**Kick-off: above-knee leg with a processor-controlled knee**

A regional rehabilitation service lends legs to its patients and repairs them in its own workshops. It wants a complete right above-knee prosthetic leg whose knee is controlled by a processor, so that heavy, active wearers can manage stairs and slopes. Plan on 1,500 a year.

- Wearers weigh up to 136 kg and stand on the ball of the foot. ISO 10328 applies, at the level for that mass.
- On stairs and in sitting down, the knee resists 110 N m up to 90° of bend. It must bend at least 115° for kneeling.
- It runs 40 hours on a charge, from the service's 5 V magnetic plug.
- If the battery dies or the control fails, the wearer must still be able to walk home with care.
- Mass is 4.5 kg at most, with socket and shoe. Between knee and ankle it stays within 115 mm across and 120 mm front to back, to pass under trousers.
- It is worn in rain, from -10 to 40 °C.
- Each order brings the record of one stump and its trim line. The first wearer needs the knee axis 527 mm above the sole, and takes shoe size 43.
- The workshops stock 34 mm tubes, M10 foot bolts and the standard pyramid coupling (17 mm across its top, seat radius 21 mm, four M8 set screws). Socket and foot must each tilt 5° or more every way.
- A fitter changes battery and electronics with hand tools, without taking the joint apart.

Aim for a works cost of 1,900 euros, before fitting.

We mill, turn, grind, weld, bend sheet, print, thermoform, laminate and assemble electronics. Regular suppliers cover castings, forgings, extrusions, plastic and rubber mouldings, stampings, springs, heat treatment and plating.

---

**What 136 kg does to a knee**

1. **Two load cases.** The wearer weighs 136 x 9.81 = 1,334 N. On the ball of the foot, 139 mm ahead of the shin's axis, that is 185 N m, which presses a straight knee straighter. On stairs, 110 N m bends it. The first case needs a solid stop, the second a controlled resistance.

2. **One axle.** A four-bar knee lifts the toe better in swing, but has four axes to wear and repair. The processor can time the swing instead, so I use a single axle.

**Holding back 110 N m**

3. **Oil, not friction or a motor.** A brake with two faces at 30 mm radius and a friction of 0.1 needs 110 / (2 x 0.1 x 0.03) = 18 kN of clamping, and it wears. A motor that holds 110 N m drains the cell while the wearer merely stands on a bent knee. Oil needs power only to set a valve, or to hold one against its spring.

4. **A piston, not a vane.** At 160 bar a vane sweeping 110,000 / 16 = 6,900 mm³ per radian would do, but it seals along straight edges and corners. A piston takes round, bought seals that the workshop can change.

5. **Bore and lever.** The 24 mm bore has 452 mm², so relief valves at 160 bar cap the push at 7.2 kN. The upper pin sits 18 mm behind and 17 mm above the axle, the lower pin 165 mm below it. The lever is 16.2 mm straight, 19.0 at 90° and 15.5 at 100°, which gives 117, 137 and 112 N m. A 22 mm bore would give 99 N m with the leg straight. Dead centre lies at 90 + atan(17/18) = 133°, just past the stop at 130°, so the damper never reverses.

6. **Valves that pressure can't push.** A needle over a 2.5 mm port would feel 4.9 x 16 = 79 N. A rotary spool with two opposed ports feels no side load. Each turns 110° between a shut and an open stop, in 0.18 s at the motor's 600°/s. I estimate that turning takes 13 to 26 N mm, of a rated 30. Four 0.4 mm jets open before the main windows; one jet gives the slow yield of stance.

7. **Room for the rod's oil.** The 8 mm rod displaces 50.3 x 42.6 = 2.1 ml. A 15 mm spring-loaded piston with 31 mm of travel takes 5.5 ml, which leaves the rest for heat and leakage.

**Keeping toe load out of the oil**

8. **Metal on metal when straight.** The aluminium knee head's nose lands on the frame's shelf, 24 to 27.5 mm ahead of the axle: 185 / 0.0258 = 7.2 kN, or 41 MPa on 49.8 x 3.5 mm. Two polyurethane pads stand 0.5 mm proud and only cushion the landing.

9. **Needle bearings.** Each side carries (7.2 - 1.3) / 2 = 2.9 kN, and a little more if the nose bears on its land's rear edge. A common ball bearing for a 15 mm axle is 32 mm across, with a static rating of about that load. A sealed needle bearing is 21 mm across and bears about 8.9 kN on this axle of hardened stainless 420. Head and thrust washers have 0.3 mm of end play.

10. **A stop with two settings.** An acetal block ends the bend at 130°. Turned a quarter, it ends it at 119°, for a socket that is tilted further.

**A structure that the price allows**

11. **Frame.** Carbon would be lighter, but hand lay-up of 1,500 frames a year doesn't fit the cost aim. Die castings hold gas, which blisters in full heat treatment. So it is investment cast in A356 and heat treated. Shelf, bosses, battery bay and tube clamp are cast in; seats, faces, holes and threads are machined.

12. **Couplings.** Titanium would save mass. Tempered stainless 420, investment cast, serves the price; whether it suits the mass limit, the scales must show.

13. **Socket.** A mould can't serve stumps that all differ. Each socket is laminated singly, in carbon and epoxy over a plaster form made to the order's stump record, with the steel anchor between its plies, and cut to the order's trim line. The wall works hardest just above the anchor, where it is 4.7 mm thick at a radius of 36 mm: 185,000 / (3.14 x 36² x 4.7) = 10 MPa under toe load.

14. **Below the knee.** The tube is sawn to 166.5 mm for this wearer. The foot is a bought carbon spring foot for 136 kg, in a TPU shell.

**Rain, wires and trousers**

15. **Two dry rooms.** Sealing the whole cover fails at the moving knee, so water may run through it. Board and cell lie in a gasketed bay in the frame's front, behind a snap-off panel. The valve motors stand in a sealed cup under the cylinder.

16. **Leads.** None crosses the knee. The damper's leads hang slack by its lower pin, and all enter the bay through one rubber seal. The strain gauges' plug fits no other socket.

**How it is made**

- Cylinder: sawn from an extruded section, then bored and cross-drilled.
- Axle, pins, rod and spools: turned, hardened and ground.
- Piston, guide and caps: turned. Knee head, rod eye, motor plate, ankle block and flexion stop: milled.
- Cover halves and panel (ASA), lids and cup: injection moulded, with draft.
- Gaskets: cut from foam. Grommets and lead seal: moulded in EPDM.
- Bought: bearings, seals, plugs, relief valves, gear motors, cell, sensors, liner, spring foot and shoe.

**How it goes together**

1. Fit sleeves, check valves, relief valves and plugs to the cylinder, then the reservoir piston, motors, reservoir spring and cap.
2. Fit return spring, piston with rod, and guide. Slide the rod seal over a cone that covers the rod's thread. Add end cap and eye, fill with oil, and close the motor cup.
3. Bolt the pyramid to the head, and pin the head to the damper.
4. Press bearings into the frame and screw in the flexion stop. Insert head and damper, then axle and lower pin.
5. Close the rear, fit board and cell, plug in the leads, and screw on the lid.
6. Clamp the tube; add covers, panel, foot, socket and shoe.

For service, the panel snaps off, six screws free the cover halves, which overlap the bay's lid at the top, and eight more open the bay.

**Check against the brief**

- 136 kg, ISO 10328: missed for now. I estimate 83 MPa at the frame's bearing bores. The alloy endures somewhere between 60 and 100 MPa, so the heaviest wearers depend on the fatigue test. Before release, the yoke needs more than 83 / 60 = 1.4 times its section modulus round the bores, which adds grams. The model doesn't have that: the cover leaves the bearing bosses less than 1 mm to grow, so yoke and cover have to be laid out anew together, clear of the socket at full bend. The standard's static loads at that level are also still to be worked out, from socket anchor to foot bolt.
- 110 N m up to 90°: met by calculation, at least 117 N m. The margin is thin with the leg straight: 110 N m takes 150 bar there, so each relief valve is tried on the bench before it is pressed in, and one that opens below that is sent back. It fades past 100°, to 12 N m at the stop.
- 115° of bend: met, 130° or 119°.
- Tilt: met, 7° each way. Beyond about 3° of flexion at the socket, the stop must be turned to 119°.
- 40 hours: to be tested. 1,000 mAh x 0.8 / 18 mA = 44 h, without the spring-returned valve. The calf has a two-pole 5 V magnetic connector; that it takes the service's plug isn't shown, so I need that plug's drawing.
- Safe on failure: met in design for a processor reset, after which the flexion valve is parked on one jet. Not shown for a lost cell: a 220 mF supercapacitor then has to turn both valves, and at the motors' stall current that could take 0.6 x 2 x 0.18 / 0.22 = 1.0 V of its 3.7 V. What a low cell leaves in it has to be worked out, and a larger one fitted if that is too little. Missed for a dead processor, and for a jammed or unplugged valve motor: the valve stays where it is. Before release, a spring-returned valve must hold flexion to one jet and open extension wide whenever the processor stops or a motor fails to follow; each failure is then to be tried out. The model doesn't have this valve. A spring on the present spools won't do: it would need up to 26 N mm to turn one, and the motor would have to give 26 + 26 = 52 against it, of a rated 30. So spool, spring and release have to be worked out together. The 40 hours leave only 800 / 40 - 18 = 2 mA for it, so the cell may have to grow, and with it the bay that it fills.
- 4.5 kg: to be tested. With steel couplings and a cast frame I expect about 4.1 kg, oil and leads included. That leaves 0.4 kg, of which the stronger yoke takes a part.
- 115 x 120 mm: met, 104 mm over the knee pads, 105 mm deep at the calf, and 117 mm from the rear of the calf to the front of the knee cap.
- Rain, -10 to 40 °C: to be tested, with water on the seals of bay and cup, and with cell and valves at -10 °C.
- 527 mm, size 43 and the stock couplings: met. Knee axis to ankle seat is 389 mm, and 138 mm more reach the sole; shoe, tube, bolt and pyramids have the sizes asked for.
- Hand-tool access: met for cell and board, once the cover is off; missed for the valve motors, which come out only with the damper. Would the service accept swapping the damper whole when one fails? Angle sensor and strain gauges are glued on; how a fitter renews them by hand is still to be worked out.
- 1,900 euros: not costed. Cast frame, steel couplings, extruded cylinder and bought foot serve it; the hand-made socket and the spring-returned valve work against it.

design.py (build123d, millimetres) builds the pieces and their assembly, and ends with product, the parts list, where each made piece names the folder of its shop programs. Its other words: bodies: what moves as one, the first standing still; joins: how the copies of a body hold; joints: a tree, each at 0 in the pose drawn; after: joints that move first; holds_by: the pair that keeps a setting, or hand, or load; lifted: off the floor for this move; flexible: thin and springy; stops: copies that meet at the end of a range; loops: pins that close a linkage; springs: their two ends; cables: drawn only; order: each copy with the way it comes from, and how far; show: about six seconds of the product at work; stands: false if it is held, hung or bolted down; mounted: what a wall, door or bench holds; comes_out: pulls right out; bends: pressed aside as the other moves; in_place: wound, tied or threaded where it sits; carries: the load of its use; yearly: how many are made in a year; spec: the ratings, loads, sizes and flows of such a product; turn: leaves its place by turning; drives: what moves each axis; tools: tool points with their payload. Part 1 of 4:

FILE: design.py
"""Right above-knee prosthetic leg: a processor-controlled hydraulic knee in its calf cover, with socket, pylon, spring foot and trainer."""

import math
from bisect import bisect
from functools import cache
from itertools import accumulate

from build123d import *


# Pose. The shin's frame has its origin on the knee axis, x forward and z up the pylon; the thigh's frame is the same with the knee straight.
KNEE_HEIGHT = 531
LEAN = 3.5  # of the shin, foot forward
BEND = 88
FULL_BEND = 130
TOE_OUT = 7
ALIGN = 7  # tilt of a pyramid, each way
SOLE = 527  # knee axis to the underside of the shoe

# Calf cover. Rows: height, rear, front, half width, x of the widest line, fullness behind and before it.
COVER = [
    (-238, -28.5, 27.5, 29, -5, 2.5, 2.5),
    (-221, -33.5, 30.3, 32, -6.5, 2.5, 2.5),
    (-204, -38, 33, 34.8, -8.5, 2.5, 2.5),
    (-181, -44, 35.6, 38.6, -11, 2.6, 2.5),
    (-158, -50.8, 38, 42.5, -14, 2.7, 2.5),
    (-139, -57.5, 39.9, 45.3, -16, 2.9, 2.5),
    (-121, -62.2, 41.7, 46.8, -17, 3.8, 2.5),
    (-107, -62.3, 43, 47, -17, 5.2, 2.5),
    (-96, -59.5, 44, 46.9, -14, 6.2, 2.5),
    (-85, -53.5, 45, 46.7, -9, 6.4, 2.5),
    (-67, -41.5, 46.8, 46.3, -1, 5.8, 2.5),
    (-50, -28.5, 48.4, 46, 6, 5, 2.6),
    (-39, -19, 49.6, 45.8, 10, 5, 2.7),
    (-33, -14, 50.6, 45.7, 11, 5, 2.8),
    (-28.5, -12.6, 51.4, 45.6, 11, 5, 2.9),
    (-24, -14, 52.2, 45.7, 11, 5, 3),
    (-16.5, -18, 53.3, 46, 11, 5, 3.1),
    (-8, -21, 54, 46.4, 11, 5, 3.2),
    (1, -21.6, 54.2, 46.5, 11, 5, 3.3),
    (9, -19.3, 54, 46.2, 12, 5, 3.3),
    (15, -14.5, 53, 45, 13, 5, 3.2),
    (18.7, -9, 50.5, 42.3, 15, 5, 3),
    (21, -3.5, 46, 38, 17, 5, 2.8),
    (23, 3, 39, 30.5, 19, 5, 2.7),
]
COVER_WALL = 3
COVER_TOP = 22.4  # of the crown, on the middle plane
COVER_RIM = [(-45, -221), (-30, -228), (-22, -232), (-10, -233), (10, -233), (40, -232.5)]
DRAFT = 1.5
SEAM = [(62, -37), (50, -33), (43, -31.5), (37.5, -30.5), (33, -33.5), (24.8, -43.5), (15.4, -56), (4.9, -71), (-4.8, -87), (-10.5, -99), (-13.2, -111), (-13.2, -123), (-10.7, -141), (-7.5, -166), (-3.6, -195), (-0.6, -215), (2.2, -232), (4, -244)]
SEAM_GAP = 0.7
SKIN_STEP = 0.6  # depth of the knee cap, of the scoop beside the crown and of the band along the seam
SEAM_BAND = 1.6
KNEE_CAP = [(40, 27), (42, 14), (44, -2), (46.5, -17), (48.5, -36)]  # its crease
SCOOP = [(7, 20), (22, 16), (34, 13.2), (39, 13.2), (40, 15.5), (34, 18.2), (22, 20)]
CLOSURES, CLOSURE_H, CLOSURE_DEPTH, CLOSURE_TILT = (-135, -215), 14, 1.2, 16  # heights of the two slots across the rear seam
PANEL_WALL = 1.7
LEDGE_DEPTH = 1.8  # of the recess that takes the panel
LEDGE_INSIDE = 3.4
LEDGE_LAP = 2.5
WINDOW = [(62, -45), (48, -43), (40, -45), (30, -57), (22, -75), (18, -100), (16, -140), (13, -190), (11, -244)]  # behind the panel
OPENING = [(0, -127), (15, -125), (28, -117), (38, -104), (41, -88), (39.5, -66), (34.5, -43), (28.5, -24), (27.5, 0), (27.5, 40)]  # (y, z) of the gap for head and socket
NOTCH_FRONT = 31  # of the gap in the crown
PAD = [(-1.5, 17.8), (19, 14.3)]  # x and radius of the teardrop's ends, at its foot
PAD_FOOT, PAD_TOP, PAD_WALL = 35.5, 49.7, 2
PAD_TILT, PAD_TAPER = 9, 15
MARK_D = 5.6  # ring that marks the knee axis
RIBS = [(-118, 36), (-130, 35), (-145, 34), (-160, 33), (-175, 30), (-197, 27)]  # height and inner edge
KNEE_RIBS, KNEE_RIB_T, KNEE_RIB_LAP = {1: (8, -1, -10, -19), -1: (5, -4, -13, -22)}, 1.2, 4  # heights in each half; they reach across the seam under the other
COVER_SCREWS = [(22.5, -59), (6, -146)]
CALF_SCREW = 8  # y of the screw in the upper slot that holds each half to the rear cover
COVER_SEAT = 28  # y of the frame's bosses
TABS = [-124, -204]  # heights of the panel's snap tabs
TAB_W, TAB_T, TAB_L, TAB_DEPTH, CATCH, BARB = 6, 1.3, 13, 3, 8, 0.8
RELEASE = 60  # of the ramp over which a barb lets go, when the panel is pulled off

# The wearer, about the centre of the knee pyramid's seat. A prosthetist casts or scans each stump over its liner and rectifies it; STUMP and BRIM are the record of one wearer, and are replaced for every order.
STUMP = [  # rows as for the cover, from the stump's end up
    (35, -21.6, 21.5, 21.8, 0, 2, 2),
    (40, -28, 28.6, 28.8, 0.5, 2, 2),
    (46, -32.1, 34.6, 34, 1.5, 2, 2),
    (54, -34.3, 39.5, 37.5, 2.5, 2, 2),
    (67, -39.8, 45.9, 42.8, 3, 2, 2),
    (79, -44.8, 50.8, 47.3, 3, 2, 2),
    (103, -51, 58, 54.5, 3.5, 2, 2),
    (140, -58, 64, 62.5, 2.5, 2.1, 2.1),
    (210, -69, 70, 70.5, 0.5, 2.1, 2.1),
    (314, -83, 75, 78.5, -4, 2.2, 2.2),  # the hip lies 5 ahead of the knee axis
]
BRIM = [(-100, 309), (-60, 305), (-20, 287), (20, 271), (60, 269), (100, 273)]  # (y, z) of the trim line, high on the outer side

# Socket: laminated singly, in carbon and resin, over a plaster model of the wearer's STUMP. Only its end, which holds the anchor, is the same for all.
SOCKET_FOOT = [(25.8, -26.2, 26.2, 26.2, 0, 2, 2), (30, -30, 29.7, 30, 0, 2, 2)]
SOCKET_WALLS = [11.5, 7.2, 4.7, 4.5, 4.4, 4.2, 3, 2.4, 2.4, 2.4]  # at the stump's rows; more plies lie round the anchor's dish
SOCKET = SOCKET_FOOT + [(z, rear - wall, front + wall, half + wall, *rest) for (z, rear, front, half, *rest), wall in zip(STUMP, SOCKET_WALLS)]
SOCKET_END = 8  # radius in which it closes round the anchor's neck
BRIM_R = 1.6  # of its inner edge
SOCKET_FLOOR, FLOOR_R = STUMP[0][0], 6
LINER_WALL, LINER_GAP, LINER_CAP, LINER_CUFF = 2, 0.3, 12, 8  # the cuff stands above the brim
LINER_LIP, LIP_PRESS = (SOCKET_FLOOR + 86, SOCKET_FLOOR + 92), 0.5  # the seal ring's heights
VALVE_HEIGHT, VALVE_TILT, VALVE_HOLE, VALVE_LAND = SOCKET_FLOOR + 38, 19, 16.2, (22, 0.25)  # in the room under the liner's seal ring

# Trainer, in the foot's frame: origin under the pylon, on the underside of the shoe. Rows: x, bottom, top, half width, height of the widest line, fullness below and above it.
UPPER = [
    (-89, 36, 52, 9, 44, 2.5, 2.2),
    (-87, 32, 66, 15, 44, 3, 2.2),
    (-82, 30.4, 81, 22, 44, 3.5, 2.3),
    (-77, 29.6, 101, 27, 44, 4, 2.4),
    (-70, 29.2, 123, 31.5, 44, 4.5, 2.6),
    (-55, 28.3, 138, 36, 44, 5, 2.7),
    (-30, 26.8, 147, 38.5, 43, 5, 2.7),
    (0, 25, 148, 39, 41, 5, 2.7),
    (20, 23.8, 141, 40, 40, 5, 2.5),
    (34, 22.9, 121, 41.5, 39, 5, 2.4),
    (49, 22, 108, 43.5, 38, 5, 2.3),
    (67, 20.9, 96, 46.5, 36, 5, 2.3),
    (84, 19.9, 85, 49, 35, 5, 2.3),
    (114, 18, 71, 51, 33, 5, 2.4),
    (140, 17.6, 66, 48, 34, 5, 2.5),
    (165, 20.6, 65.5, 40.5, 38, 5, 2.6),
    (185, 25, 65, 30, 42, 4, 2.7),
    (195, 31, 61, 19, 45, 3, 2.6),
    (200, 38, 54, 9, 46, 2.5, 2.5),
]
UPPER_WALL = 2.5
COLLAR_LINE = [(-72, 160), (-68, 128), (-61, 121), (-55, 109), (-52, 96), (-36, 90), (-17, 95), (0, 109), (10, 124.5), (18, 138), (21, 160)]
COLLAR = [(88.5, -72, 37, 34.6, -15, 3, 2.2), (100, -68, 33, 31.5, -15, 2.6, 2.2), (110, -63, 29, 29, -15, 2.4, 2.2), (116, -57, 26, 26.5, -13, 2.4, 2.2), (119, -48, 24, 23.5, -10, 2.4, 2.2)]
SHOE_SOLE = [
    (-102.5, 7, 16, 8, 11, 3, 3),
    (-100, 5, 22, 17, 11, 4, 3),
    (-95, 3, 32, 25, 11, 5, 3),
    (-88, 1, 48, 32, 11, 6, 3.5),
    (-75, 0, 60, 39.5, 11, 6, 4),
    (-50, 0, 64, 43.5, 11, 6, 4.5),
    (-15, 0, 64, 43.5, 12, 6, 5),
    (10, 5, 62, 43, 17, 6, 5),
    (30, 6, 60, 45, 18, 6, 5),
    (50, 3, 56, 48, 16, 6, 5),
    (70, 2.5, 52, 51.5, 15, 6, 5),
    (100, 4, 50, 55, 16, 6, 5),
    (126, 7, 50, 54.5, 19, 6, 5),
    (151, 11.5, 52, 49.5, 24, 6, 5),
    (171, 17, 54, 42.5, 30, 6, 5),
    (189, 24, 56, 32, 37, 5, 4),
    (199, 32, 56, 20, 43, 4, 3.5),
    (203.5, 40, 52, 9, 46, 3, 3),
]
WELT = [(-110, 42), (-87, 40), (-73, 38.5), (-55, 38.5), (-23, 42), (8, 42), (38, 38.5), (68, 32), (98, 29), (128, 30), (157, 33), (183, 38), (197, 43), (210, 50)]
MIDSOLE_LINE = [(-66, 44), (-55, 37.5), (-24, 29), (6, 20.5), (37, 16.5), (67, 11), (97, 10), (126, 13), (156, 19), (182, 27), (197, 35), (210, 45)]
CUSHION = [(-110, 26), (-91, 26), (-89, 19), (-84, 19), (-81, 25), (-75, 24), (-73, 18), (-66, 18), (-64, 23), (-56, 22), (-54, 16), (-47, 16), (-45, 21), (-35, 21), (-33, 15), (-25, 15), (-22, 20), (6, 17), (-2, 11),
           (-16, 6), (-26, 5), (-28, 8), (-35, 8), (-37, 4), (-45, 4), (-47, 8), (-54, 8), (-56, 4), (-64, 4), (-66, 8), (-73, 8), (-75, 5), (-83, 6), (-86, 10), (-110, 15)]
TREAD = [(-86, 1, 3.5), (-69.5, 0, 4), (-50.5, 0, 4), (-31.5, 0, 4), (-10, 0, 5), (36, 5, 6.5), (62, 2.5, 6.5), (88, 3, 6), (114, 5.5, 5.5), (140, 9.5, 5), (163, 14.5, 5.5), (183, 22, 4.5)]  # grooves between the lugs: x, z, depth
EYESTAY = [(-2, 103), (30, 93), (64, 83), (106, 69.5), (104, 63.5), (64, 75), (30, 84), (-4, 93)]
TOE_CAP = [(45, 30), (72, 55), (78, 54), (88, 42), (100, 38), (128, 39), (143, 50), (168, 54), (180, 61), (184, 72), (215, 72), (215, 20), (60, 20)]
CORDS = [(-23, 66), (11, 88), (23, 85), (7, 54), (44, 80), (51, 78), (39, 45), (73, 72), (80, 70), (72, 54)]
EYELETS = [(12, 100), (33, 93), (50, 88), (63, 84), (82, 78), (97, 73)]
MIDSOLE_FLUTES = [[(-13, 38.5), (9, 32.5), (30, 24), (8, 29.5)], [(-28, 36), (10, 26.5), (50, 16), (9, 23.5)]]
CUSHION_FLUTES, FLUTE_DEPTH = [(-81.5, -74.5), (-64.5, -55.5), (-45.5, -34.5)], 1
SIDE_RIBS = [((89, 56), (97, 63)), ((92, 52), (103, 62)), ((97, 50), (109, 61)), ((102, 48), (114, 59)), ((108, 47), (119, 57)), ((114, 47), (124, 56)), ((120, 47), (128, 54))]  # grooves between the ribs of the knit
VAMP_RIBS, VAMP_EDGE, KNIT_GROOVE = range(118, 174, 5), 60, (1.8, 0.6)
PIPING_D = 4  # round the collar line
LACE_D = 2.6
SHELL_WALL = 2.4  # foot shell, size 27
SHELL_TOP = 85
CATCH_L, CATCH_LIP = 14, 3

# Standard prosthetic pyramid and receiver, with heights from the centre of the spherical seat; all are investment cast, and tempered to 32 HRC.
SEAT_R = 21
SEAT_BASE = 9  # where the dome rises from its plate
PYRAMID_W, PYRAMID_FOOT, PYRAMID_TOP, PYRAMID_CORNER, FLARE = 17, 18, 29, 3.6, 14
ROOT_R = 1.5  # at the foot of the pyramid
GRIP_Z = 24  # where the set screws bear
RECEIVER_MOUTH, RECEIVER_BORE = 34, 24
CAVITY_W, CAVITY_CORNER, CAVITY_TOP = 24.6, 5.5, 29.3
KNEE_SEAT, ANKLE_SEAT = 11, -389  # from the knee axis
PYRAMID_X = 9  # the knee's pyramid stands ahead of the axis, with the rod's eye behind its dome and under its rear set screw
ANCHOR_NECK, ANCHOR_TOP = 19, 32.6
ANCHOR_ROOF = 30.2  # clear of the pyramid's edge at full tilt
DISH_FOOT, DISH_R, DISH_T, DISH_LIP, DISH_RISE, DISH_BEND = 25.4, 31, 3.6, 1.6, 55, 4  # the anchor's dish lies inside the socket's wall
DISH_HOLES, DISH_HOLE_D, DISH_HOLE_R = 8, 5, 25  # the wall keys through them
RECEIVER_R, RECEIVER_TOP, SPIGOT_L = 20, 31.5, 40
SPIGOT_BORE = 26.4  # at its tip
TUBE_D, TUBE_WALL = 34, 2  # standard adult pylon

# Knee head, in the thigh's frame
HEAD_W, HEAD_TOP, HUB_R = 24.9, 16, 12  # with its washers, the head has end play between the frame's thrust faces
NOSE, NOSE_Z = 28, -6
BROW, BROW_Z = [(16.5, HEAD_W), (NOSE, 5)], 3  # head and plate are bevelled at their front corners, which would stand out of the cover in a bend
PLATE_L, PLATE_W, PLATE_CORNER, PLATE_SEAT = 19, 24.8, 5, PYRAMID_X - 19.5
PLATE_SCREW, PLATE_TAP, EAR_ROOT = (-17.5, 20), (4.2, 10.5, 5, 9.3), 1  # from the pyramid's axis; this pair stand in ears, behind the axle
DOME_SCREW, DOME_TAP, DOME_SCREW_SEAT = (4.5, 11.5), (4.2, 7.5, 5, 6.3), (9, 7)  # the front pair go up through the head into the dome
PILOT_D, PILOT_H = 16, 2.5
CRANK = (-18, 17)  # upper damper pin; at full bend it is still short of dead centre
LUG_R, LUG_W, FORK_W, FORK_END = 7.5, 14.5, 6.1, -8.6
LUG_ROOT = [(-12, HEAD_TOP), (-24, -HUB_R)]  # the step from the lugs to the full width runs between circlip and screw
FLANK, FLANK_L, HEEL_R = 241, 36, 2  # the flat under the lugs, which meets the flexion stop: the way that it faces, its length and its end
BUMPER_AT, BUMPER, BUMPER_PROUD, BUMPER_ROOM = (20.8, 13), (5, 21, 4), 0.5, 0.9  # the pads only cushion the last 1.4 degrees, and have room to bulge
LAND_X, LAND_STEP = 24, 0.3  # toe load goes from the nose straight into the shelf, in front of the pads
WASHER, WASHER_SPIGOT = (18, 26, 1.5), (18.1, 1)  # it runs on the cheek, outside the bearing
AXLE_D, AXLE_L, AXLE_FLAT, FLAT_L, AXLE_SLOT = 15, 80.6, 6.5, 5.1, 1.5  # the set screw just fits between the ends of its flat
AXLE_HOLLOW = (8.5, 66)
MAGNET, MAGNET_ROOM, MAGNET_CORNER = (6, 2.5), (10, 2), 0.8  # the magnet stands clear of the steel, 0.9 from the sensor in its cap
UPPER_PIN_D, LOWER_PIN_D = 8, 10
CIRCLIPS = {8: (7.6, 0.8, 1.5, 3.2), 10: (9.6, 1, 1.8, 3.3)}  # DIN 471: groove, thickness, width, lug
NEEDLE_OD, NEEDLE_L, NEEDLE_SEAL, NEEDLE_WALL, NEEDLE_D, NEEDLES = 21, 14, 2, 1, 2, 20  # HK1514-RS, its seal inboard; toe load puts 3.1 kN on each, of about 8.9 on a race of 55 HRC
NEEDLE_SEAT = NEEDLE_OD - 0.03  # R6, for a drawn cup in light metal
CAP_SPIGOT, CAP_R, CAP_T = 2.2, 11.8, 0.8  # the spigot pushes the cup to its place, until the flange seats on the faced boss

# Shin frame
FRAME_WALL, FRAME_CORNER, ROOM_CORNER, CAST_STOCK = 3, 18, 4, 0.6
FRAME_TOP, FRAME_FLOOR, TUBE_TOP, FRAME_END = 12, -188, -191, -231
FRAME_FRONT, FRONT_KNEE, FRONT_SLOPE = 45, -28, 5.5
CHEEK, WAIST, THRUST_Y = 29, 25.5, 26.55  # half widths
FRAME_REAR, BEAD_Y, BEAD_W = -21, 28.5, 12  # the bead along the rear edges takes the pull of toe load
YOKE = [(17, 19, 36.5, 9), (6, 22, 38.5, 11), (-8, 22, 38.5, 11), (-22, 20, 37, 9), (-48, 11, 33, 7), (-112, -9, 28.4, 3)]  # it thickens upward round each bearing: height, front, half width, corner
YOKE_R, THROAT = 15.4, (-2.5, -27)
BOSS_X, BOSS_R, BOSS_Y = -0.7, (14.5, 13), 43
PIVOT_Z, PIVOT_BOSS = -165, 28.5  # lower damper pin
PIVOT_GRIP = PIVOT_BOSS + 0.25  # between its circlips, over bosses left as cast
SHELF_X, SHELF_T, SHELF_RAKE, RIB_X = 15, 10, 1.8, 27  # the rake clears the head at full bend
RIBS_Y = [(4, 11), (16.5, 27)]  # on each side under the shelf, behind the flexion stop
STOP_Z, STOP_H, STOP_W, STOP_SCREW, STOP_SEAT, STOP_CROSS = -24.5, 15, 24.5, 20, 8.5, 5
CLAMP_R, SLIT, EAR_W, CLAMP_X, CLAMP_SCREWS = 21, 2, 10, -23, (-202, -220)
CLAMP_BACK, CLAMP_RAKE = 6, (10, 5)  # the ring thickens toward its ears, whose screws take 4 N m; its end is raked to stay behind the cover's rim
LID_Y, LID_SCREWS = 29, (-125, -164)
LID_TOP, LID_BOTTOM, LID_BACK, LID_CORNER, LID_WALL = -118, -168, (-49.5, -41.8), 10, 2
CHARGE_Z, CHARGE_X, CHARGE_SCREW, CHARGE_FLANGE, CHARGE_TAIL, CHARGE_WINDOW = -157, -46.6, 9, (7, 1.5), (5, 6, 2.4), (15, 7.5)  # the connector and its lead stay outside the rear cover
SLEEVE, NOTCH_DIP = (1.3, 2.5, 4), 65  # in the bearing boss, round the sensor's lead: bore, notch and length; it points down, away from the load

# Sealed bay for board and cell in the front of the frame, about the middle of its rim: y up along it, z forward
BAY_Z, BAY_SUNK, BAY_W, BAY_L, BAY_CORNER, BAY_RIM = -101, 5.3, 32.8, 136, 2.5, 5.4
BAY_DEPTHS, BAY_FLOOR = [(-90, 4.9), (23, 8.8), (90, 8.8)], 2.2  # y and depth: the floor follows the damper, and lies level under the cell
BAY_ROOF = -23  # the wall over the bay slopes up to here, and joins the front wall above the milled rim
BAY_SCREWS = [(side * 19.1, y) for side in (1, -1) for y in (-63, -21, 21, 63)]
BAY_LID, DOME, DOME_Y = 2, (28, 90, 2), -23  # the dome stands over board and plugs
GASKET_T, GASKET_SET = 1.5, 1
GASKET_NOTCH, GASKET_ROOT, GASKET_WEB, GASKET_CORNER = 3.4, 18, 3.2, 1.5  # a notch for each screw: its width, how far out it begins, and the web inside it
SLIT_W = 0.1  # in a rubber piece, which so goes round a lead that has its plugs on
ENTRY_W, ENTRY_DEPTH, ENTRY_H = 27, 4.4, 9  # notch in the lower rim for the lead seal, and the window under it
LEADS = {"oil": (-11.5, 0.9), "flexion": (-8.5, 2), "charge": (-5.5, 1.4), **{f"gauge {k}": (1.7 * k - 3.5, 0.9) for k in range(1, 5)}, "angle": (6.5, 1.2), "extension": (10.5, 2)}  # place across the seal, and diameter

# Damper, in its own frame: origin on the lower pin, z along the rod
BORE, ROD_D, BARREL_R, NECK_R = 24, 8, 17, 15.5
FOOT_R, FOOT_W, BARREL_Z, BORE_FLOOR, BARREL_TOP = 10, 13, 10, 14, 107.5
SPACER_D, SPACER_SUNK, FOOT_BUSH = 14, 1.5, 10
BLOCK_Z, BLOCK_TOP, BLOCK_W, BLOCK_BACK, BLOCK_FRONT = 25, 90, 21.3, -37, -12
BLOCK_SLOPE = [(BLOCK_BACK, 69), (-27.5, BLOCK_TOP)]  # clears the socket at full bend
VALVE_R, VALVE_ANGLE, WAY_ANGLE, FACET, RISER = 28.5, 30, 15, 9.5, 10  # along its oil way, each valve has a facet behind it and a riser before it
LINER_D, LINER_L, PORT_D = 9, 18, 2.5  # valve sleeve; its two opposed ports leave no side load on the spool
OIL_GROOVE, TOOTH = (4.4, 0.9), (7.2, 2)  # round the sleeve: width and depth; the half ring under it: bore and height
SPOOL_D, HUB_D, COLLAR_H, LOBE_ROOT, SHAFT_BORE, SHAFT_FLAT = 5.5, 5.8, 3.8, 0.8, (3, 7.3), 1  # a set screw in its lobe locks the spool on the flat of the motor's shaft
VALVE_TURN = 110  # from shut to open; at both ends the lobe meets the sleeve's own half ring, so the sleeve may be pressed in at any angle
SEAL_Z, SPOOL_SEAL, DRAIN_Z = 28.7, 29.9, 32.6  # O-rings of sleeve and spool; the drain groove keeps the high pressure from the spool's
JET_D, JETS, JET_LEAD, JET_STEP, JET_STAGGER = 0.4, 4, 69, 10, 0.3  # they open in turn from 10 to 49 degrees off shut, the windows from 56; in stance one lets 50 N m bend the knee at 60 degrees a second
PASSAGE, RISER_D, LOW_PORT, FILL_Z, GALLERY, CHECK_PORT, RISER_TOP, HIGH_PORT = 3.3, 4.2, 37, 53, 66.5, 74.5, 83.5, 89.5
CHECK_Z, CHECK_TOP, CHECK_BALL = 70, 78.5, 4
RELIEF_Z, RELIEF_D, RELIEF_L, RELIEF_BAR = {"flexion": 82, "extension": CHECK_PORT}, 5.5, 13, 160  # one from each riser to the reservoir: 7.2 kN push on the rod, 6.4 pull
RELIEF_SET, RELIEF_SUNK, RELIEF_DRAIN = 2.3, 2.5, 2.5  # the valve beyond its riser, its plug under the block's side, and the outlet that both share
EXPANDERS = {4: 4, 5: 5.5, 6: 6.5}  # ball-expander plugs: diameter and length
RESERVOIR_X, RESERVOIR_D, RESERVOIR_THREAD, RESERVOIR_ENDS = -26.5, 15, 17, (29, 66)  # the oil lies above its piston
FLOAT_H, FLOAT_BOSS, FLOAT_SPARE = 6, 6, 11.5  # spare: under the top, leg straight and oil at 20 C; the travel serves from -10 to 90 C, with 1.4 ml over for what the rod carries out
TUBE_END, TUBE_FLOOR = -10, 4  # of the reservoir's cap, which holds its spring
GUIDE_D, GUIDE_Z, GUIDE_H, GUIDE_SEAL, CAP_THREAD = 26, 90.5, 10, 4.3, 28
LEAD_IN = (0.5, 1.8)  # 15 degrees, for each seal that is pushed into a bore
CAP_GAP, CAP_FLANGE, CAP_NOSE, WIPER_D = 0.3, 2.5, 1.5, 14
PISTON_H, PISTON_BOSS, ROD_L = 10, 5, 67
STUD_PITCH, STUD_THREAD, STUD_MOUTH, STUD_L, DOG_D = 0.75, (1, 9), (8.5, 2), 11.5, 6.9  # each end of the rod is threaded at its full diameter, and is drawn up on its dog point
GLIDE_Z, GLIDE_ROOT, GLIDE_W, GLIDE_T = 3.1, 19.1, 2.2, 1  # groove of the piston seal, ISO 7425-1, and the ring over its O-ring
BAND_Z = (5.3, 8.3)
EYE_R, EYE_W, EYE_NECK, EYE_SHANK = 7, 11, 26.3, 12
BUSH_L = 12  # the eye's bush stands proud, and keeps the eye off the fork
MOTOR_PLATE, PLATE_WEB, PLATE_POCKET, PLATE_DOWEL, MOTOR_SCREWS = 7.5, 3.5, (14, 10.4), (-32.7, 9.5), 9
CUP_ENDS, CUP_CORNERS, CUP_WALL, CUP_END, CUP_WELL = (-37.2, -8.5), (6, 2), 1.2, -17, 11.6  # plan, rear and front; the well takes the vent
CUP_DRAFT, CUP_GASKET, CUP_SET = 1, 1, 0.7
MOTOR_SOCKET = (7.8, -19.7)  # x and z of the plug's mouth, beside its motor; the lead rises from there, away from the encoder's magnet
SLOT_X, SLOT_Y, SLOT_W, KEY_ANGLE = -15.6, 16.5, 4, 11  # open slot in the plate for each lead, and for the key of the spool's set screw
GROMMET_L, GROMMET_PRESS, GROMMET_HOLE, LEAD_BEND = 2.4, 0.4, 2.8, 6
PROBE_AT, PROBE = (-6.5, -16.3), (2.5, 8)  # oil thermistor, beside the flexion side
RETURN_SPRING = (1.7, 21.5, 9.5, 102)  # wire, outside, active coils, free length; 40 N with the leg straight, and the oil's pressure on the rod adds 14
SPRING_PLAY, SPRING_WELL = 0.5, 3  # a well in the floor and the piston's spigot keep it 1 mm from the bore
RESERVOIR_SPRING = (1.5, 13.5, 16, 81)  # 49 N with the leg straight, which keeps the oil at 2.8 bar
CHECK_SPRING = (0.3, 4, 6, 8.4)

# Electrics
BOARD_W, BOARD_L, BOARD_T, BOARD_CORNER, BOARD_Y, BOARD_DEPTH, BOARD_BOSS = 32, 78, 1.2, 1, -21, 5, 6.7
BOARD_HOLES = [(x, y) for x in (-12.5, 12.5) for y in (-16, 26)]
CELL, CELL_Y, CELL_PAD, CELL_LINER = (30, 42, 8), 45.2, (24, 34, 2.2), (31, 42.6, 0.25)
BUZZER, SOUND_HOLE, MEMBRANE = (8.8, 15.4), 3, (7, 0.3)  # on the board; the hole over it also lets the bay breathe
CLIPS = [(12, WAIST, -100, 90), (-15, -BEAD_Y, -151, 0)]  # place and turn, for the angle lead and the charge lead
GAUGES, GAUGE_Z = [(-15, BEAD_Y), (7, WAIST)], -181  # x and y, on both sides under the lower pin
PLUGS = {"cell": (0.5, 39), "flexion": (-9.8, -38.6), "gauges": (1, -38.6), "extension": (10.8, -38.6), "charge": (-12, -26.6), "angle": (12, -26.6)}  # mouths of the sockets on the board

# Foot, in the foot's frame
ANKLE_R, ANKLE_TAIL = 21, 29
ADAPTER_STEP, ADAPTER_T = 5, 4.5
ANKLE_BORE, ANKLE_FLOOR, DOWELS = 32, 8, (-19, -23)
KEEL_TOP, KEEL_T, KEEL_W, KEEL_HEEL, KEEL_SPLIT = 88, 8, 52, -46, 6
KEEL_PAD, KEEL_R, KEEL_DIP, KEEL_SLOPE, TOE_RISE, KEEL_TOE = 65.5, 64, 40, 31, 8, 37
KEEL_TAPER = [KEEL_T, KEEL_T, 7.4, 6.8, 6.2, 5.3, 4.5, 4]  # from heel to toe
BASE_T, BASE_W, BASE_HEEL, HEEL_RISE, BASE_TOE = 6, 44, 192, 3.5, 26
TOE_SCREW = (15, 12.5)  # along the toe, and across

UP, DOWN = (Align.CENTER, Align.CENTER, Align.MIN), (Align.CENTER, Align.CENTER, Align.MAX)
POINT = math.tan(math.radians(31))  # of a 118 degree drill
RAMP = math.tan(math.radians(90 - RELEASE))


def crank_at(bend):
    """The upper damper pin in the shin's frame, as x and z."""
    c, s = math.cos(math.radians(bend)), math.sin(math.radians(bend))
    return CRANK[0] * c - CRANK[1] * s, CRANK[0] * s + CRANK[1] * c


def polar(r, angle):
    return r * math.cos(math.radians(angle)), r * math.sin(math.radians(angle))


def frame_front(z):
    return FRAME_FRONT + min(z - FRONT_KNEE, 0) * math.tan(math.radians(FRONT_SLOPE))


def valve_place(name):
    """On a valve's axis, level with the lower pin; x points out along its oil way."""
    side = VALVES[name]
    return Pos(*polar(VALVE_R, 180 - side * VALVE_ANGLE), 0) * Rot(0, 0, 180 - side * WAY_ANGLE)


def bay_place():
    return Location(Plane(origin=(frame_front(BAY_Z) - BAY_SUNK, 0, BAY_Z), x_dir=(0, 1, 0), z_dir=(1, 0, -math.tan(math.radians(FRONT_SLOPE)))))


def in_bay(y, depth):
    """x and z, in the shin's frame, of a place in the bay."""
    at = (bay_place() * Pos(0, y, -depth)).position
    return at.X, at.Z


DAMPER_L = math.dist(crank_at(BEND), (0, PIVOT_Z))
DAMPER_LONG = math.dist(CRANK, (0, PIVOT_Z))
DAMPER_TILT = math.degrees(math.asin(crank_at(BEND)[0] / DAMPER_L))
PISTON_Z = DAMPER_L - EYE_NECK - ROD_L - PISTON_H
FLOAT_RATIO = (ROD_D / RESERVOIR_D) ** 2
FLOAT_Z = RESERVOIR_ENDS[1] - FLOAT_SPARE - FLOAT_H - (DAMPER_LONG - DAMPER_L) * FLOAT_RATIO
VALVES = {"flexion": -1, "extension": 1}  # the side that each lies on
MOTOR_Z, WELL_Z, LOBE = BLOCK_Z - MOTOR_PLATE, BORE_FLOOR - SPRING_WELL, 180 - VALVE_TURN
BLOCK_SIDE = math.degrees(math.atan2(BLOCK_W, BLOCK_FRONT) - math.acos(BARREL_R / math.hypot(BLOCK_FRONT, BLOCK_W)))  # the way that the flat between block and barrel faces
BALL_Z = CHECK_Z - (5 - PASSAGE) / 2 * POINT + math.sqrt(CHECK_BALL**2 - PASSAGE**2) / 2
CHECK_SPRING_Z = BALL_Z + math.sqrt(CHECK_BALL**2 - (CHECK_SPRING[1] - 2 * CHECK_SPRING[0]) ** 2) / 2
HUB_W = HEAD_W + WASHER_SPIGOT[1]
INNER_CHEEK, INNER_WAIST = CHEEK - FRAME_WALL, WAIST - FRAME_WALL
SHELF_Z, BUMPER_Z = NOSE_Z, NOSE_Z + BUMPER_PROUD - BUMPER[2]
SENSOR_Y = BOSS_Y - SLEEVE[1] / 2
ANKLE_Z = SOLE + ANKLE_SEAT


# ---------------------------------------------------------------- plain features


def turned(profile):
    """A piece turned about z from its half section, as (radius, z)."""
    with BuildPart() as piece:
        with BuildSketch(Plane.XZ):
            with BuildLine():
                Polyline(*profile, close=True)
            make_face()
        revolve(axis=Axis.Z)
    return piece.part


def ring(bore, outside, height, edge=0):
    r0, r1 = bore / 2, outside / 2
    return turned([(r0, 0), (r1 - edge, 0), (r1, edge), (r1, height - edge), (r1 - edge, height), (r0, height)] if edge else [(r0, 0), (r1, 0), (r1, height), (r0, height)])


def drilled(at, along, d, depth, tap=0, tap_depth=0, mouth=0, lead=0.5):
    """A drilled hole with its point; tap is its thread, mouth the chamfer at its entry; it starts lead outside the face."""
    r = (tap or d) / 2
    entry = [(r + mouth, -lead), (r + mouth, 0), (r, mouth)] if mouth else [(r, -lead)]
    thread = [(r, tap_depth), (d / 2, tap_depth)] if tap else []
    return turned([(0, -lead), *entry, *thread, (d / 2, depth), (0, depth + d / 2 * POINT)]).moved(Location(Plane(origin=at, z_dir=along)))


def bored(at, along, d, length, mouths=(0, 0)):
    """A plain bore, with a lead-in at either end."""
    r, (a, b) = d / 2, mouths
    near, far = [(r + a, 0), (r, a)] if a else [(r, 0)], [(r, length - b), (r + b, length)] if b else [(r, length)]
    return turned([(0, 0), *near, *far, (0, length)]).moved(Location(Plane(origin=at, z_dir=along)))


def groove(r, root, z0, z1):
    """The corners of a groove in a turned outside, going up."""
    return [(r, z0), (root, z0), (root, z1), (r, z1)]


def on_sphere(r):
    return r, math.sqrt(SEAT_R**2 - r**2)


def above_centre(z):
    return math.sqrt(SEAT_R**2 - z**2), z


# ---------------------------------------------------------------- sculpted bodies


@cache
def flowing(rows):
    """Closely spaced rows on curves that pass through the given ones and never overshoot them."""
    steps = [math.hypot(b[0] - a[0], max(abs(v - u) for u, v in zip(a[1:4], b[1:4]))) for a, b in zip(rows, rows[1:])]
    rates = [[(v - u) / h for u, v in zip(a, b)] for a, b, h in zip(rows, rows[1:], steps)]
    slopes = [rates[0], *([2 * p * q / (p + q) if p * q > 0 else 0 for p, q in zip(a, b)] for a, b in zip(rates, rates[1:])), rates[-1]]
    out = []
    for k, h in enumerate(steps):
        count = math.ceil(h / 0.3)
        for t in (i / count for i in range(count)):
            out.append([(1 + 2 * t) * (1 - t) ** 2 * a + t * (1 - t) ** 2 * h * p + t * t * (3 - 2 * t) * b + t * t * (t - 1) * h * q for a, b, p, q in zip(rows[k], rows[k + 1], slopes[k], slopes[k + 1])])
    return out + [list(rows[-1])]


@cache
def inset(rows, wall):
    """The same rows, a wall further in (or out, if it is negative)."""
    fine = flowing(rows)
    if not wall:
        return fine
    heights, way, out = [r[0] for r in fine], math.copysign(1, wall), []
    for r in fine:
        near = [(q, math.sqrt(max(wall**2 - (q[0] - r[0]) ** 2, 0))) for q in fine[bisect(heights, r[0] - abs(wall)):bisect(heights, r[0] + abs(wall))]]
        out.append([r[0], *(s * min(s * q[i] - d for q, d in near) for i, s in ((1, -way), (2, way), (3, way))), *r[4:]])
    return out


def row_at(rows, key, keys):
    k = min(max(bisect(keys, key), 1), len(rows) - 1)
    t = (key - keys[k - 1]) / (keys[k] - keys[k - 1])
    return [a + (b - a) * t for a, b in zip(rows[k - 1], rows[k])]


def half_width(rows, h, x, wall=0):
    """How far from the middle plane a body's surface lies."""
    fine = inset(tuple(rows), wall)
    _, x0, x1, w, widest, n0, n1 = row_at(fine, h, [r[0] for r in fine])
    u, n = ((x - widest) / (x1 - widest), n1) if x > widest else ((widest - x) / (widest - x0), n0)
    return w * max(1 - u**n, 0) ** (1 / n)


def crest(rows, h, y, wall=0):
    """How far forward (on the shoe: how high) a body's surface lies."""
    fine = inset(tuple(rows), wall)
    _, _, x1, w, widest, _, n = row_at(fine, h, [r[0] for r in fine])
    return widest + (x1 - widest) * max(1 - abs(y / w) ** n, 0) ** (1 / n)


def outline(row, lean, half, past):
    """One section: two quarter superellipses a side, which lean in from the middle plane by the draft."""
    h, x0, x1, w, widest, n0, n1 = row
    fine = []
    for t in (k * math.pi / 240 for k in range(241)):
        c, s = math.cos(t), abs(math.sin(t))
        reach, n = (x1 - widest, n1) if c > 0 else (widest - x0, n0)
        r = (abs(c) ** n + s**n) ** (-1 / n)
        fine.append(Vector(widest + (reach - lean * w * s * r) * c * r, (w + past) * s * r - past, h))
    legs = [b - a for a, b in zip(fine, fine[1:])]
    run = [0, *accumulate(b.length + 0.2 * w * math.radians(a.get_angle(b)) for a, b in zip(legs[:1] + legs, legs))]
    points = [Vector(*row_at([tuple(p) for p in fine], run[-1] * k / 18, run)) for k in range(19)]
    ways = [Vector(-lean, 1, 0).normalized() * (points[1] - points[0]).length, Vector(-lean, -1, 0).normalized() * (points[-1] - points[-2]).length]
    side = Edge.make_spline(points, ways, parameters=list(range(19)), scale=False)
    return Wire([side, Edge.make_line(points[-1], points[0]) if half else side.mirror(Plane.XZ)])


@cache
def lofted(rows, wall, span, step, draft, half, past):
    fine = inset(rows, wall)
    heights = [r[0] for r in fine]
    low, high = span or (heights[0], heights[-1])
    fine = [row_at(fine, low, heights), *(r for r in fine if low + 0.01 < r[0] < high - 0.01), row_at(fine, high, heights)]
    run = [0, *accumulate(math.hypot(b[0] - a[0], max(abs(v - u) for u, v in zip(a[1:4], b[1:4]))) for a, b in zip(fine, fine[1:]))]
    count = round(run[-1] / step)
    return Solid.make_loft([outline(row_at(fine, run[-1] * k / count, run), math.tan(math.radians(draft)), half, past) for k in range(count + 1)])


def body(rows, wall=0, span=None, step=6, draft=0, half=False, past=0):
    """A smooth solid along z through the rows, or the room a wall inside it. half: only y > 0, reaching past the middle plane by past."""
    return lofted(tuple(rows), wall, span, step, draft, half, past)


def foot_body(rows, wall=0, span=None, step=9):
    """The same along x, for foot and shoe."""
    return body(rows, wall, span, step).transform_shape(Plane(origin=(0, 0, 0), x_dir=(0, 0, 1), z_dir=(1, 0, 0)).reverse_transform)

def shifted(points, by, closed=False):
    """A line of points, moved to its right."""
    out = []
    for k, (x, z) in enumerate(points):
        a, b = (points[k - 1], points[(k + 1) % len(points)]) if closed else (points[max(k - 1, 0)], points[min(k + 1, len(points) - 1)])
        run = math.dist(a, b)
        out.append((x + by * (b[1] - a[1]) / run, z - by * (b[0] - a[0]) / run))
    return out


def side_wire(curve, corners, y):
    """A curve in side view, closed over some corners."""
    points, ends = [(x, y, z) for x, z in curve], [(x, y, z) for x, z in (curve[-1], *corners, curve[0])]
    return Wire([Edge.make_spline(points), *(Edge.make_line(a, b) for a, b in zip(ends, ends[1:]))])


def across(curve, corners, reach=120):
    """A side view, drawn through the whole width."""
    return Solid.extrude(Face(side_wire(curve, corners, -reach)), (0, 2 * reach, 0))


def across_corners(corners, reach=120):
    return Solid.extrude(Face(Wire.make_polygon([(x, -reach, z) for x, z in corners])), (0, 2 * reach, 0))


def drafted(curve, corners, by, at):
    """A side view that widens to its curve's right as it goes out along y; at the width at, the curve is shifted by by."""
    return Solid.make_loft([side_wire(shifted(curve, by + (y - at) * math.tan(math.radians(1))), corners, y) for y in (-6, 60)], ruled=True)


def block(x0, x1, y0, y1, z0, z1):
    return Solid.make_box(x1 - x0, y1 - y0, z1 - z0, Plane(origin=(x0, y0, z0)))


def peg(x, z, y0, y1, r0, r1):
    """A cone along y."""
    place = Plane(origin=(x, y0, z), z_dir=(0, 1, 0))
    return Solid.make_cone(r0, r1, y1 - y0, place) if r0 != r1 else Solid.make_cylinder(r0, y1 - y0, place)


def tapered(x0, x1, y0, y1, z0, z1, draft=1):
    """A block that widens with the draft as it goes out along y."""
    grow = (y1 - y0) * math.tan(math.radians(draft))
    return Solid.make_loft([Wire.make_polygon([(x0 - g, y, z0 - g), (x1 + g, y, z0 - g), (x1 + g, y, z1 + g), (x0 - g, y, z1 + g)]) for y, g in ((y0, 0), (y1, grow))], ruled=True)


# ---------------------------------------------------------------- calf cover and shin panel


def cover_body(wall=0):
    """The left half of the calf, or of what lies a wall inside it."""
    top = COVER[-1][0] - 1.1 * wall if wall in (0, SKIN_STEP, COVER_WALL) else -22 + wall
    return body(COVER, wall, (COVER[0][0] - wall / 4, top), step=5 if top > 0 else 9, draft=DRAFT, half=True, past=wall / 2)


def above_crown(wall=0):
    return block(-60, 90, -20, 70, 0, 30).moved(Location((0, 0, COVER_TOP - wall), (-DRAFT - 0.5, 0, 0)))


def below_rim():
    return drafted(COVER_RIM[::-1], [(-80, -221), (-80, -260), (40, -260)], 0, 20)


def panel_zone(by):
    return drafted(SEAM, [(80, -244), (80, -37)], by, 35)


def sunk_skin():
    """The knee cap in front of its crease, the scoop beside the crown and the band along the seam."""
    zones = panel_zone(SEAM_GAP / 2 + SEAM_BAND).fuse(drafted(KNEE_CAP, [(78, KNEE_CAP[-1][1]), (78, KNEE_CAP[0][1])], 0, 35))
    return [zone.cut(cover_body(SKIN_STEP)) for zone in (zones, drafted(SCOOP, [], 0, 35))]


def closure_place(z):
    """On the floor of a slot across the rear seam; z points out of it."""
    fine = flowing(tuple(COVER))
    return Pos(row_at(fine, z, [r[0] for r in fine])[1], 0, z) * Rot(0, -90 - CLOSURE_TILT, 0) * Pos(0, 0, -CLOSURE_DEPTH)


def calf_screw_place(side):
    """Under the head's top; z points out along the screw."""
    return Pos((closure_place(CLOSURES[0]) * Pos(0, side * CALF_SCREW, -0.2)).position) * Rot(0, -90, 0)


def pad(wall=0):
    """The teardrop over the end of the knee axle: its face runs out into the knee cap, and a ring marks the axis."""
    (x0, r0), (x1, r1) = ((x, r - wall) for x, r in PAD)
    lean = math.asin((r0 - r1) / (x1 - x0))
    dx, dz = math.sin(lean), math.cos(lean)
    with BuildPart() as teardrop:
        with BuildSketch(Plane.XZ.offset(-PAD_FOOT)) as foot:
            with BuildLine():
                ThreePointArc((x0 + r0 * dx, r0 * dz), (x0 - r0, 0), (x0 + r0 * dx, -r0 * dz))
                Line((x0 + r0 * dx, -r0 * dz), (x1 + r1 * dx, -r1 * dz))
                ThreePointArc((x1 + r1 * dx, -r1 * dz), (x1 + r1, 0), (x1 + r1 * dx, r1 * dz))
                Line((x1 + r1 * dx, r1 * dz), (x0 + r0 * dx, r0 * dz))
            make_face()
        extrude(amount=17, dir=(0, 1, 0), taper=PAD_TAPER)
        split(bisect_by=Plane(origin=(0, PAD_TOP - wall, 0), z_dir=(math.tan(math.radians(PAD_TILT)), 1, 0)), keep=Keep.BOTTOM)
        if wall:
            extrude(foot.sketch, amount=8, dir=(0, -1, 0), taper=-1)
        else:
            with BuildSketch(Plane.XZ.offset(1 - PAD_TOP)):
                Circle(MARK_D / 2)
                Circle(MARK_D / 2 - 1, mode=Mode.SUBTRACT)
            extrude(amount=-3, mode=Mode.SUBTRACT)
    return teardrop.part


@cache
def cover_gaps():
    """Where knee head and socket pass, and the window for the charging plug."""
    with BuildPart() as gaps:
        with BuildSketch(Plane.YZ.offset(-90)):
            with BuildLine():
                Spline(*OPENING[:-2])
                Polyline(OPENING[-3], OPENING[-1], (-6, OPENING[-1][1]), (-6, OPENING[0][1]), OPENING[0])
            make_face()
        extrude(amount=90 + NOTCH_FRONT)
        with BuildSketch(Plane.XY.offset(-130)):
            with BuildLine():
                Polyline((NOTCH_FRONT + 0.2, -7), (NOTCH_FRONT - 0.4, 22), (NOTCH_FRONT - 6, 27.6), (NOTCH_FRONT - 12, 50), (60, 50), (60, -7), close=True)
            make_face()
        extrude(amount=180, mode=Mode.SUBTRACT)
        with BuildSketch(Plane.YZ.offset(-90)):
            with Locations((0, CHARGE_Z)):
                Ellipse(*CHARGE_WINDOW)
        extrude(amount=60)
    return gaps.part


def seam_at(z):
    seam = Edge.make_spline([(x, 0, h) for x, h in SEAM])
    points = [tuple(seam.position_at(1 - k / 200)) for k in range(160)]
    return row_at(points, z, [p[2] for p in points])[0]


def at_tab(z, shape, height, side=1):
    """A plan drawn from the seam at height z (forward, and in from the skin), raised along the seam."""
    (x0, y0), (x1, y1) = ((seam_at(h), half_width(COVER, h, seam_at(z))) for h in (z - height / 2, z + height / 2))
    return Solid.extrude(Face(Wire.make_polygon([(x0 + u, side * (y0 - v), z - height / 2) for u, v in shape])), (x1 - x0, side * (y1 - y0), height))


@cache
def cover_outside():
    """The cover's outer body, with all that the cavity of its mould forms."""
    with BuildPart() as outside:
        add(cover_body())
        add(sunk_skin(), mode=Mode.SUBTRACT)
        add([tapered(-CLOSURE_H / 2, CLOSURE_H / 2, -2, 30, 0, 6).moved(closure_place(z)) for z in CLOSURES], mode=Mode.SUBTRACT)
        add(pad())
        add([above_crown(), below_rim()], mode=Mode.SUBTRACT)
        add(panel_zone(SEAM_GAP / 2).cut(cover_body(LEDGE_DEPTH)), mode=Mode.SUBTRACT)
        add(cover_holes(), mode=Mode.SUBTRACT)
    return outside.part


@cache
def cover_holes():
    """Window and screw wells under the panel."""
    holes = [drafted(WINDOW, [(82, -244), (82, -45)], 0, 35)]
    for x, z in COVER_SCREWS:
        holes += [peg(x, z, COVER_SEAT + 2, 50, 3.4, 4).fuse(peg(x, z, COVER_SEAT - 1, COVER_SEAT + 3, 1.7, 1.7))]
    return holes


@cache
def cover_room():
    """The cover's inner room, with all that the core of its mould forms."""
    with BuildPart() as room:
        add(cover_body(COVER_WALL))
        add(above_crown(COVER_WALL), mode=Mode.SUBTRACT)
        add(panel_zone(LEDGE_LAP).cut(cover_body(LEDGE_INSIDE)), mode=Mode.SUBTRACT)
        add(pad(PAD_WALL))
        add([peg(x, z, COVER_SEAT, 50, 5.2, 5.9) for x, z in COVER_SCREWS], mode=Mode.SUBTRACT)
        add([tapered(-70, -24 - z / 15 - 7, y, 50, z - 0.55, z + 0.55) for z, y in RIBS], mode=Mode.SUBTRACT)
        land, pocket = TAB_DEPTH - 0.1, TAB_DEPTH - BARB - 0.2  # a slot for each tab, and the pocket that its barb drops into
        slot = [(32, 16), (32, 0.8), (-0.15, 0.8), (-0.15, land), (-CATCH - 0.05, land), (-CATCH - 0.05 - (land - pocket) * RAMP, pocket), (-TAB_L - 1, pocket), (-TAB_L - 1, 16)]
        add([at_tab(z, slot, TAB_W + 1.4) for z in TABS])
    return room.part


def knee_ribs(side):
    """In kneeling they carry the knee cap onto the frame's front, and keep its seam level."""
    ribs = []
    for z in KNEE_RIBS[side]:
        under = crest(COVER, z - KNEE_RIB_T / 2, 0, COVER_WALL)
        with BuildPart() as rib:
            with BuildSketch(Plane.XY.offset(z)):
                Polygon((0, -KNEE_RIB_LAP), (under - 0.5, -KNEE_RIB_LAP), (under - 0.25, 0), *[(crest(COVER, z, y, 0.7 * COVER_WALL), y) for y in range(0, 40, 3)], (0, 39), align=None)
            extrude(amount=KNEE_RIB_T, both=True)
            add(tapered(FRAME_FRONT + 0.3, 60, -KNEE_RIB_LAP, 40, z - KNEE_RIB_T / 2, z + KNEE_RIB_T / 2, 0.6), mode=Mode.INTERSECT)
        ribs.append(rib.part if side > 0 else rib.part.mirror(Plane.XZ))
    return ribs


@cache
def cover_shell():
    with BuildPart() as cover:
        add(cover_outside())
        add(cover_room(), mode=Mode.SUBTRACT)
        add(cover_gaps(), mode=Mode.SUBTRACT)
        add(bored((0, 0, 1.6), (0, 0, -1), 3.2, 7, (2.75, 0)).moved(calf_screw_place(1)), mode=Mode.SUBTRACT)
    return cover.part


def make_cover_left():
    with BuildPart() as cover:
        add(cover_shell())
        add(knee_ribs(1))
    return cover.part


def make_cover_right():
    with BuildPart() as cover:
        add(cover_shell().mirror(Plane.XZ))
        add(knee_ribs(-1))
    return cover.part


def panel_body(wall=0):
    return body(COVER, wall, (COVER[0][0] - wall / 4, -22 + wall), step=7, draft=DRAFT)


@cache
def panel_outline():
    return across(shifted(SEAM, -SEAM_GAP / 2), [(80, -244), (80, -37)]).cut(across_corners([(-20, -233.5), (60, -232), (60, -260), (-20, -260)], 130))


def tab_taper(z):
    """A tab's width, which narrows toward its tip with the draft."""
    x, lean = seam_at(z), math.tan(math.radians(0.8))
    return across_corners([(x + u, z + way * (TAB_W / 2 + u * lean)) for u, way in ((-20, -1), (40, -1), (40, 1), (-20, 1))])


def panel_tabs():
    """Snap tabs, which reach under the cover behind the seam; each root runs out into the panel's wall."""
    face, lean, tabs = TAB_DEPTH, math.tan(math.radians(1)), []
    for z in TABS:
        x = seam_at(z)
        in_wall = [(u, half_width(COVER, z, x) - half_width(COVER, z, x + u) + 0.9) for u in range(32, 0, -2)]
        in_wall = [(u, v) for u, v in in_wall if v < face + TAB_T + u * lean - 0.1]
        back = [(u, face + TAB_T + u * lean) for u in (-TAB_L, in_wall[0][0] + 0.5)]
        shape = [*in_wall, (0.15, 1), (0.15, face), (-CATCH, face), (-CATCH - BARB * RAMP, face - BARB), (-CATCH - BARB - 0.6, face - BARB), (-TAB_L, face + 0.3), *back]
        tabs += [at_tab(z, shape, TAB_W + 2, side) & tab_taper(z) for side in (1, -1)]
    return tabs


@cache
def make_shin_panel():
    with BuildPart() as panel:
        add(panel_body())
        add(panel_body(PANEL_WALL), mode=Mode.SUBTRACT)
        add(panel_outline(), mode=Mode.INTERSECT)
        add(panel_tabs())
    return panel.part


# ---------------------------------------------------------------- trainer


def shoe_body(wall=0):
    return foot_body(UPPER, wall, (UPPER[0][0] + 1.15 * wall, UPPER[-1][0] - 1.15 * wall))


def ankle_outline(grow=0):
    """Plan of the foot adapter and of the block under it."""
    with BuildSketch() as plan:
        with BuildLine():
            ThreePointArc((0, -ANKLE_R), (ANKLE_R, 0), (0, ANKLE_R))
            Polyline((0, ANKLE_R), (-ANKLE_TAIL, ANKLE_R - 1.5), (-ANKLE_TAIL, 1.5 - ANKLE_R), (0, -ANKLE_R))
        make_face()
        fillet(plan.vertices().group_by(Axis.X)[0], 12)
        if grow:
            offset(amount=grow)
    return plan.sketch


def ankle_way(grow):
    with BuildPart() as way:
        with BuildSketch(Plane.XY.offset(100)):
            add(ankle_outline(grow))
        extrude(amount=70)
    return way.part


def knit_grooves():
    wide, deep = KNIT_GROOVE
    lines = [*SIDE_RIBS, *[((x, VAMP_EDGE), (x, SHELL_TOP)) for x in VAMP_RIBS]]
    return Compound([across_corners([(x0, z0), (x0 + wide, z0), (x1 + wide, z1), (x1, z1)]) for (x0, z0), (x1, z1) in lines]).cut(foot_body(UPPER, deep, (UPPER[12][0], UPPER[-3][0])))


def collar_piping():
    return [cord([on_side(x, z - 0.5, side, 0.2) for x, z in COLLAR_LINE[2:-2]], PIPING_D) for side in (1, -1)]


def make_trainer_upper():
    with BuildPart() as upper:
        add(shoe_body())
        add(shoe_body(UPPER_WALL), mode=Mode.SUBTRACT)
        add(across(COLLAR_LINE, [(21, 170), (-72, 170)]), mode=Mode.SUBTRACT)
        add(ankle_way(1.5), mode=Mode.SUBTRACT)
        add(knit_grooves(), mode=Mode.SUBTRACT)
        add(collar_piping())
    return upper.part


def make_trainer_collar():
    with BuildPart() as collar:
        add(body(COLLAR, step=4))
        add(body(COLLAR, 2.5, (COLLAR[0][0] - 1, COLLAR[-1][0] - 3), step=4), mode=Mode.SUBTRACT)
        add(ankle_way(0.4), mode=Mode.SUBTRACT)
    return collar.part


@cache
def whole_sole():
    with BuildPart() as sole:
        add(foot_body(SHOE_SOLE))
        add(across(WELT, [(210, 90), (-110, 90)]), mode=Mode.SUBTRACT)
        add(shoe_body(), mode=Mode.SUBTRACT)
    return sole.part


def flutes(zones):
    return [zone.cut(foot_body(SHOE_SOLE, FLUTE_DEPTH)) for zone in zones]


def make_trainer_midsole():
    with BuildPart() as midsole:
        add(whole_sole())
        add(across(MIDSOLE_LINE, [(210, 80), (-66, 80)]), mode=Mode.INTERSECT)
        add(flutes(map(across_corners, MIDSOLE_FLUTES)), mode=Mode.SUBTRACT)
    return midsole.part


def make_trainer_heel_cushion():
    with BuildPart() as cushion:
        add(whole_sole())
        add(across_corners(CUSHION), mode=Mode.INTERSECT)
        add(flutes(block(*span, -60, 60, 3, 30) for span in CUSHION_FLUTES), mode=Mode.SUBTRACT)
    return cushion.part


def make_trainer_outsole():
    with BuildPart() as outsole:
        add(whole_sole())
        add([across(MIDSOLE_LINE, [(210, 80), (-66, 80)]), across_corners(CUSHION)], mode=Mode.SUBTRACT)
        add([across_corners([(x - 5, z - 3), (x - 2, z + deep), (x + 2, z + deep), (x + 5, z - 3)]) for x, z, deep in TREAD], mode=Mode.SUBTRACT)
    return outsole.part


@cache
def overlay():
    """A layer sewn on the upper."""
    return shoe_body(-1.2).cut(shoe_body())


def make_trainer_toe_cap():
    with BuildPart() as cap:
        add(overlay())
        add(across_corners(TOE_CAP) & across([(x, z + 0.1) for x, z in WELT], [(210, 90), (-110, 90)]), mode=Mode.INTERSECT)
    return cap.part


def make_trainer_eyestay_left():
    with BuildPart() as stay:
        add(overlay())
        add(across_corners(EYESTAY) & block(-20, 120, 5, 70, 0, 150), mode=Mode.INTERSECT)
    return stay.part


def make_trainer_eyestay_right():
    with BuildPart() as stay:
        add(mirror(make_trainer_eyestay_left(), about=Plane.XZ, mode=Mode.PRIVATE))
    return stay.part


def make_trainer_heel_strip():
    with BuildPart() as strip:
        add(overlay())
        add(block(-100, -68, -11, 11, 62, 122), mode=Mode.INTERSECT)
    return strip.part


def cord(points, d):
    with BuildPart() as piece:
        with BuildLine():
            path = Spline(*points)
        with BuildSketch(Plane(origin=path @ 0, z_dir=path % 0)):
            Circle(d / 2)
        sweep()
    return piece.part


def on_side(x, z, side, lift):
    return x, side * half_width(UPPER, x, z, -lift), z


@cache
def make_trainer_cord_left():
    """The cord that zigzags between eyestay and sole."""
    bends = [(x, z, 2 if k % 3 else 0.9) for k, (x, z) in enumerate(CORDS)]
    with BuildPart() as zigzag:
        for a, b in zip(bends, bends[1:]):
            gap = 0.5 / math.dist(a, b)
            way = [[u + (v - u) * t for u, v in zip(a, b)] for t in (gap, 0.25, 0.5, 0.75, 1 - gap)]
            add(cord([on_side(x, z, 1, lift) for x, z, lift in way], 1.6))
        with Locations(*[on_side(x, z, 1, lift + 0.1) for x, z, lift in bends[1:-1]]):
            Sphere(1.15)
    return zigzag.part


def make_trainer_cord_right():
    with BuildPart() as zigzag:
        add(mirror(make_trainer_cord_left(), about=Plane.XZ, mode=Mode.PRIVATE))
    return zigzag.part


def make_trainer_lace():
    lift = LACE_D / 2 + 1
    knot = Vector(40, -6, crest(UPPER, 40, -6, -2.3 * lift))
    with BuildPart() as lace:
        for (x0, z0), (x1, z1) in zip(EYELETS, EYELETS[1:]):
            for side in (1, -1):
                y0, y1 = side * half_width(UPPER, x0, z0 + 1, -lift), -side * half_width(UPPER, x1, z1 + 1, -lift)
                if x0 == EYELETS[0][0]:
                    ends = [on_side(x0, z0 + 1 + 6 * k, side, lift) for k in range(2)]
                    add(cord([*ends, on_side(x0 + 11, z0 + 13, side, lift), knot + (-1, side * 2, 0)], LACE_D))
                    continue
                way = [(x0 + 0.8 + (x1 - x0 - 1.6) * t, y0 + (y1 - y0) * t, t) for t in (i / 8 for i in range(9))]
                add(cord([(x, y, crest(UPPER, x, y, -lift) + (side > 0) * 0.7 * LACE_D * math.sin(math.pi * t) ** 2) for x, y, t in way], LACE_D))
        with Locations(*[on_side(x, z + 1, side, lift) for x, z in EYELETS[2:-1] for side in (1, -1)]):
            Sphere(2.3)
        add(cord([knot + p for p in ((0.5, 0, 2), (8, -1, 13), (24, -2, 20), (36, -3, 17), (40, -4, 4), (30, -5, -6), (16, -4, -4), (2, -0.5, -0.5))], LACE_D))  # the bow
        add(cord([knot + (0.5, -2, -0.5), *(on_side(x, z, -1, 2 * lift) for x, z in ((46, 99), (49, 89), (52, 79)))], LACE_D))
        with Locations(knot):
            Sphere(4)
    return lace.part


def make_trainer_tongue_tab():
    with BuildPart() as tab:
        with BuildSketch(Plane.XZ):
            Polygon((33, 119), (26.5, 131), (27.4, 142), (27.4, 148.5), (30, 148.5), (30.5, 134), (36.6, 120), align=None)
        extrude(amount=10.5, both=True)
        with Locations(Location((28.7, -9, 146), (0, -8, 0))):
            Cylinder(0.9, 18, align=UP)  # the lace's end, tucked in
        add(shoe_body(), mode=Mode.SUBTRACT)
    return tab.part


def make_trainer_heel_loop():
    with BuildPart() as loop:
        with BuildSketch(Plane(origin=(-94, 0, 70), x_dir=(1, 0, -0.14), z_dir=(0.14, 0, 1))):
            SlotOverall(30, 12)
            SlotOverall(27.6, 9.6, mode=Mode.SUBTRACT)
        extrude(amount=20)
        add(shoe_body(-1.2), mode=Mode.SUBTRACT)
    return loop.part
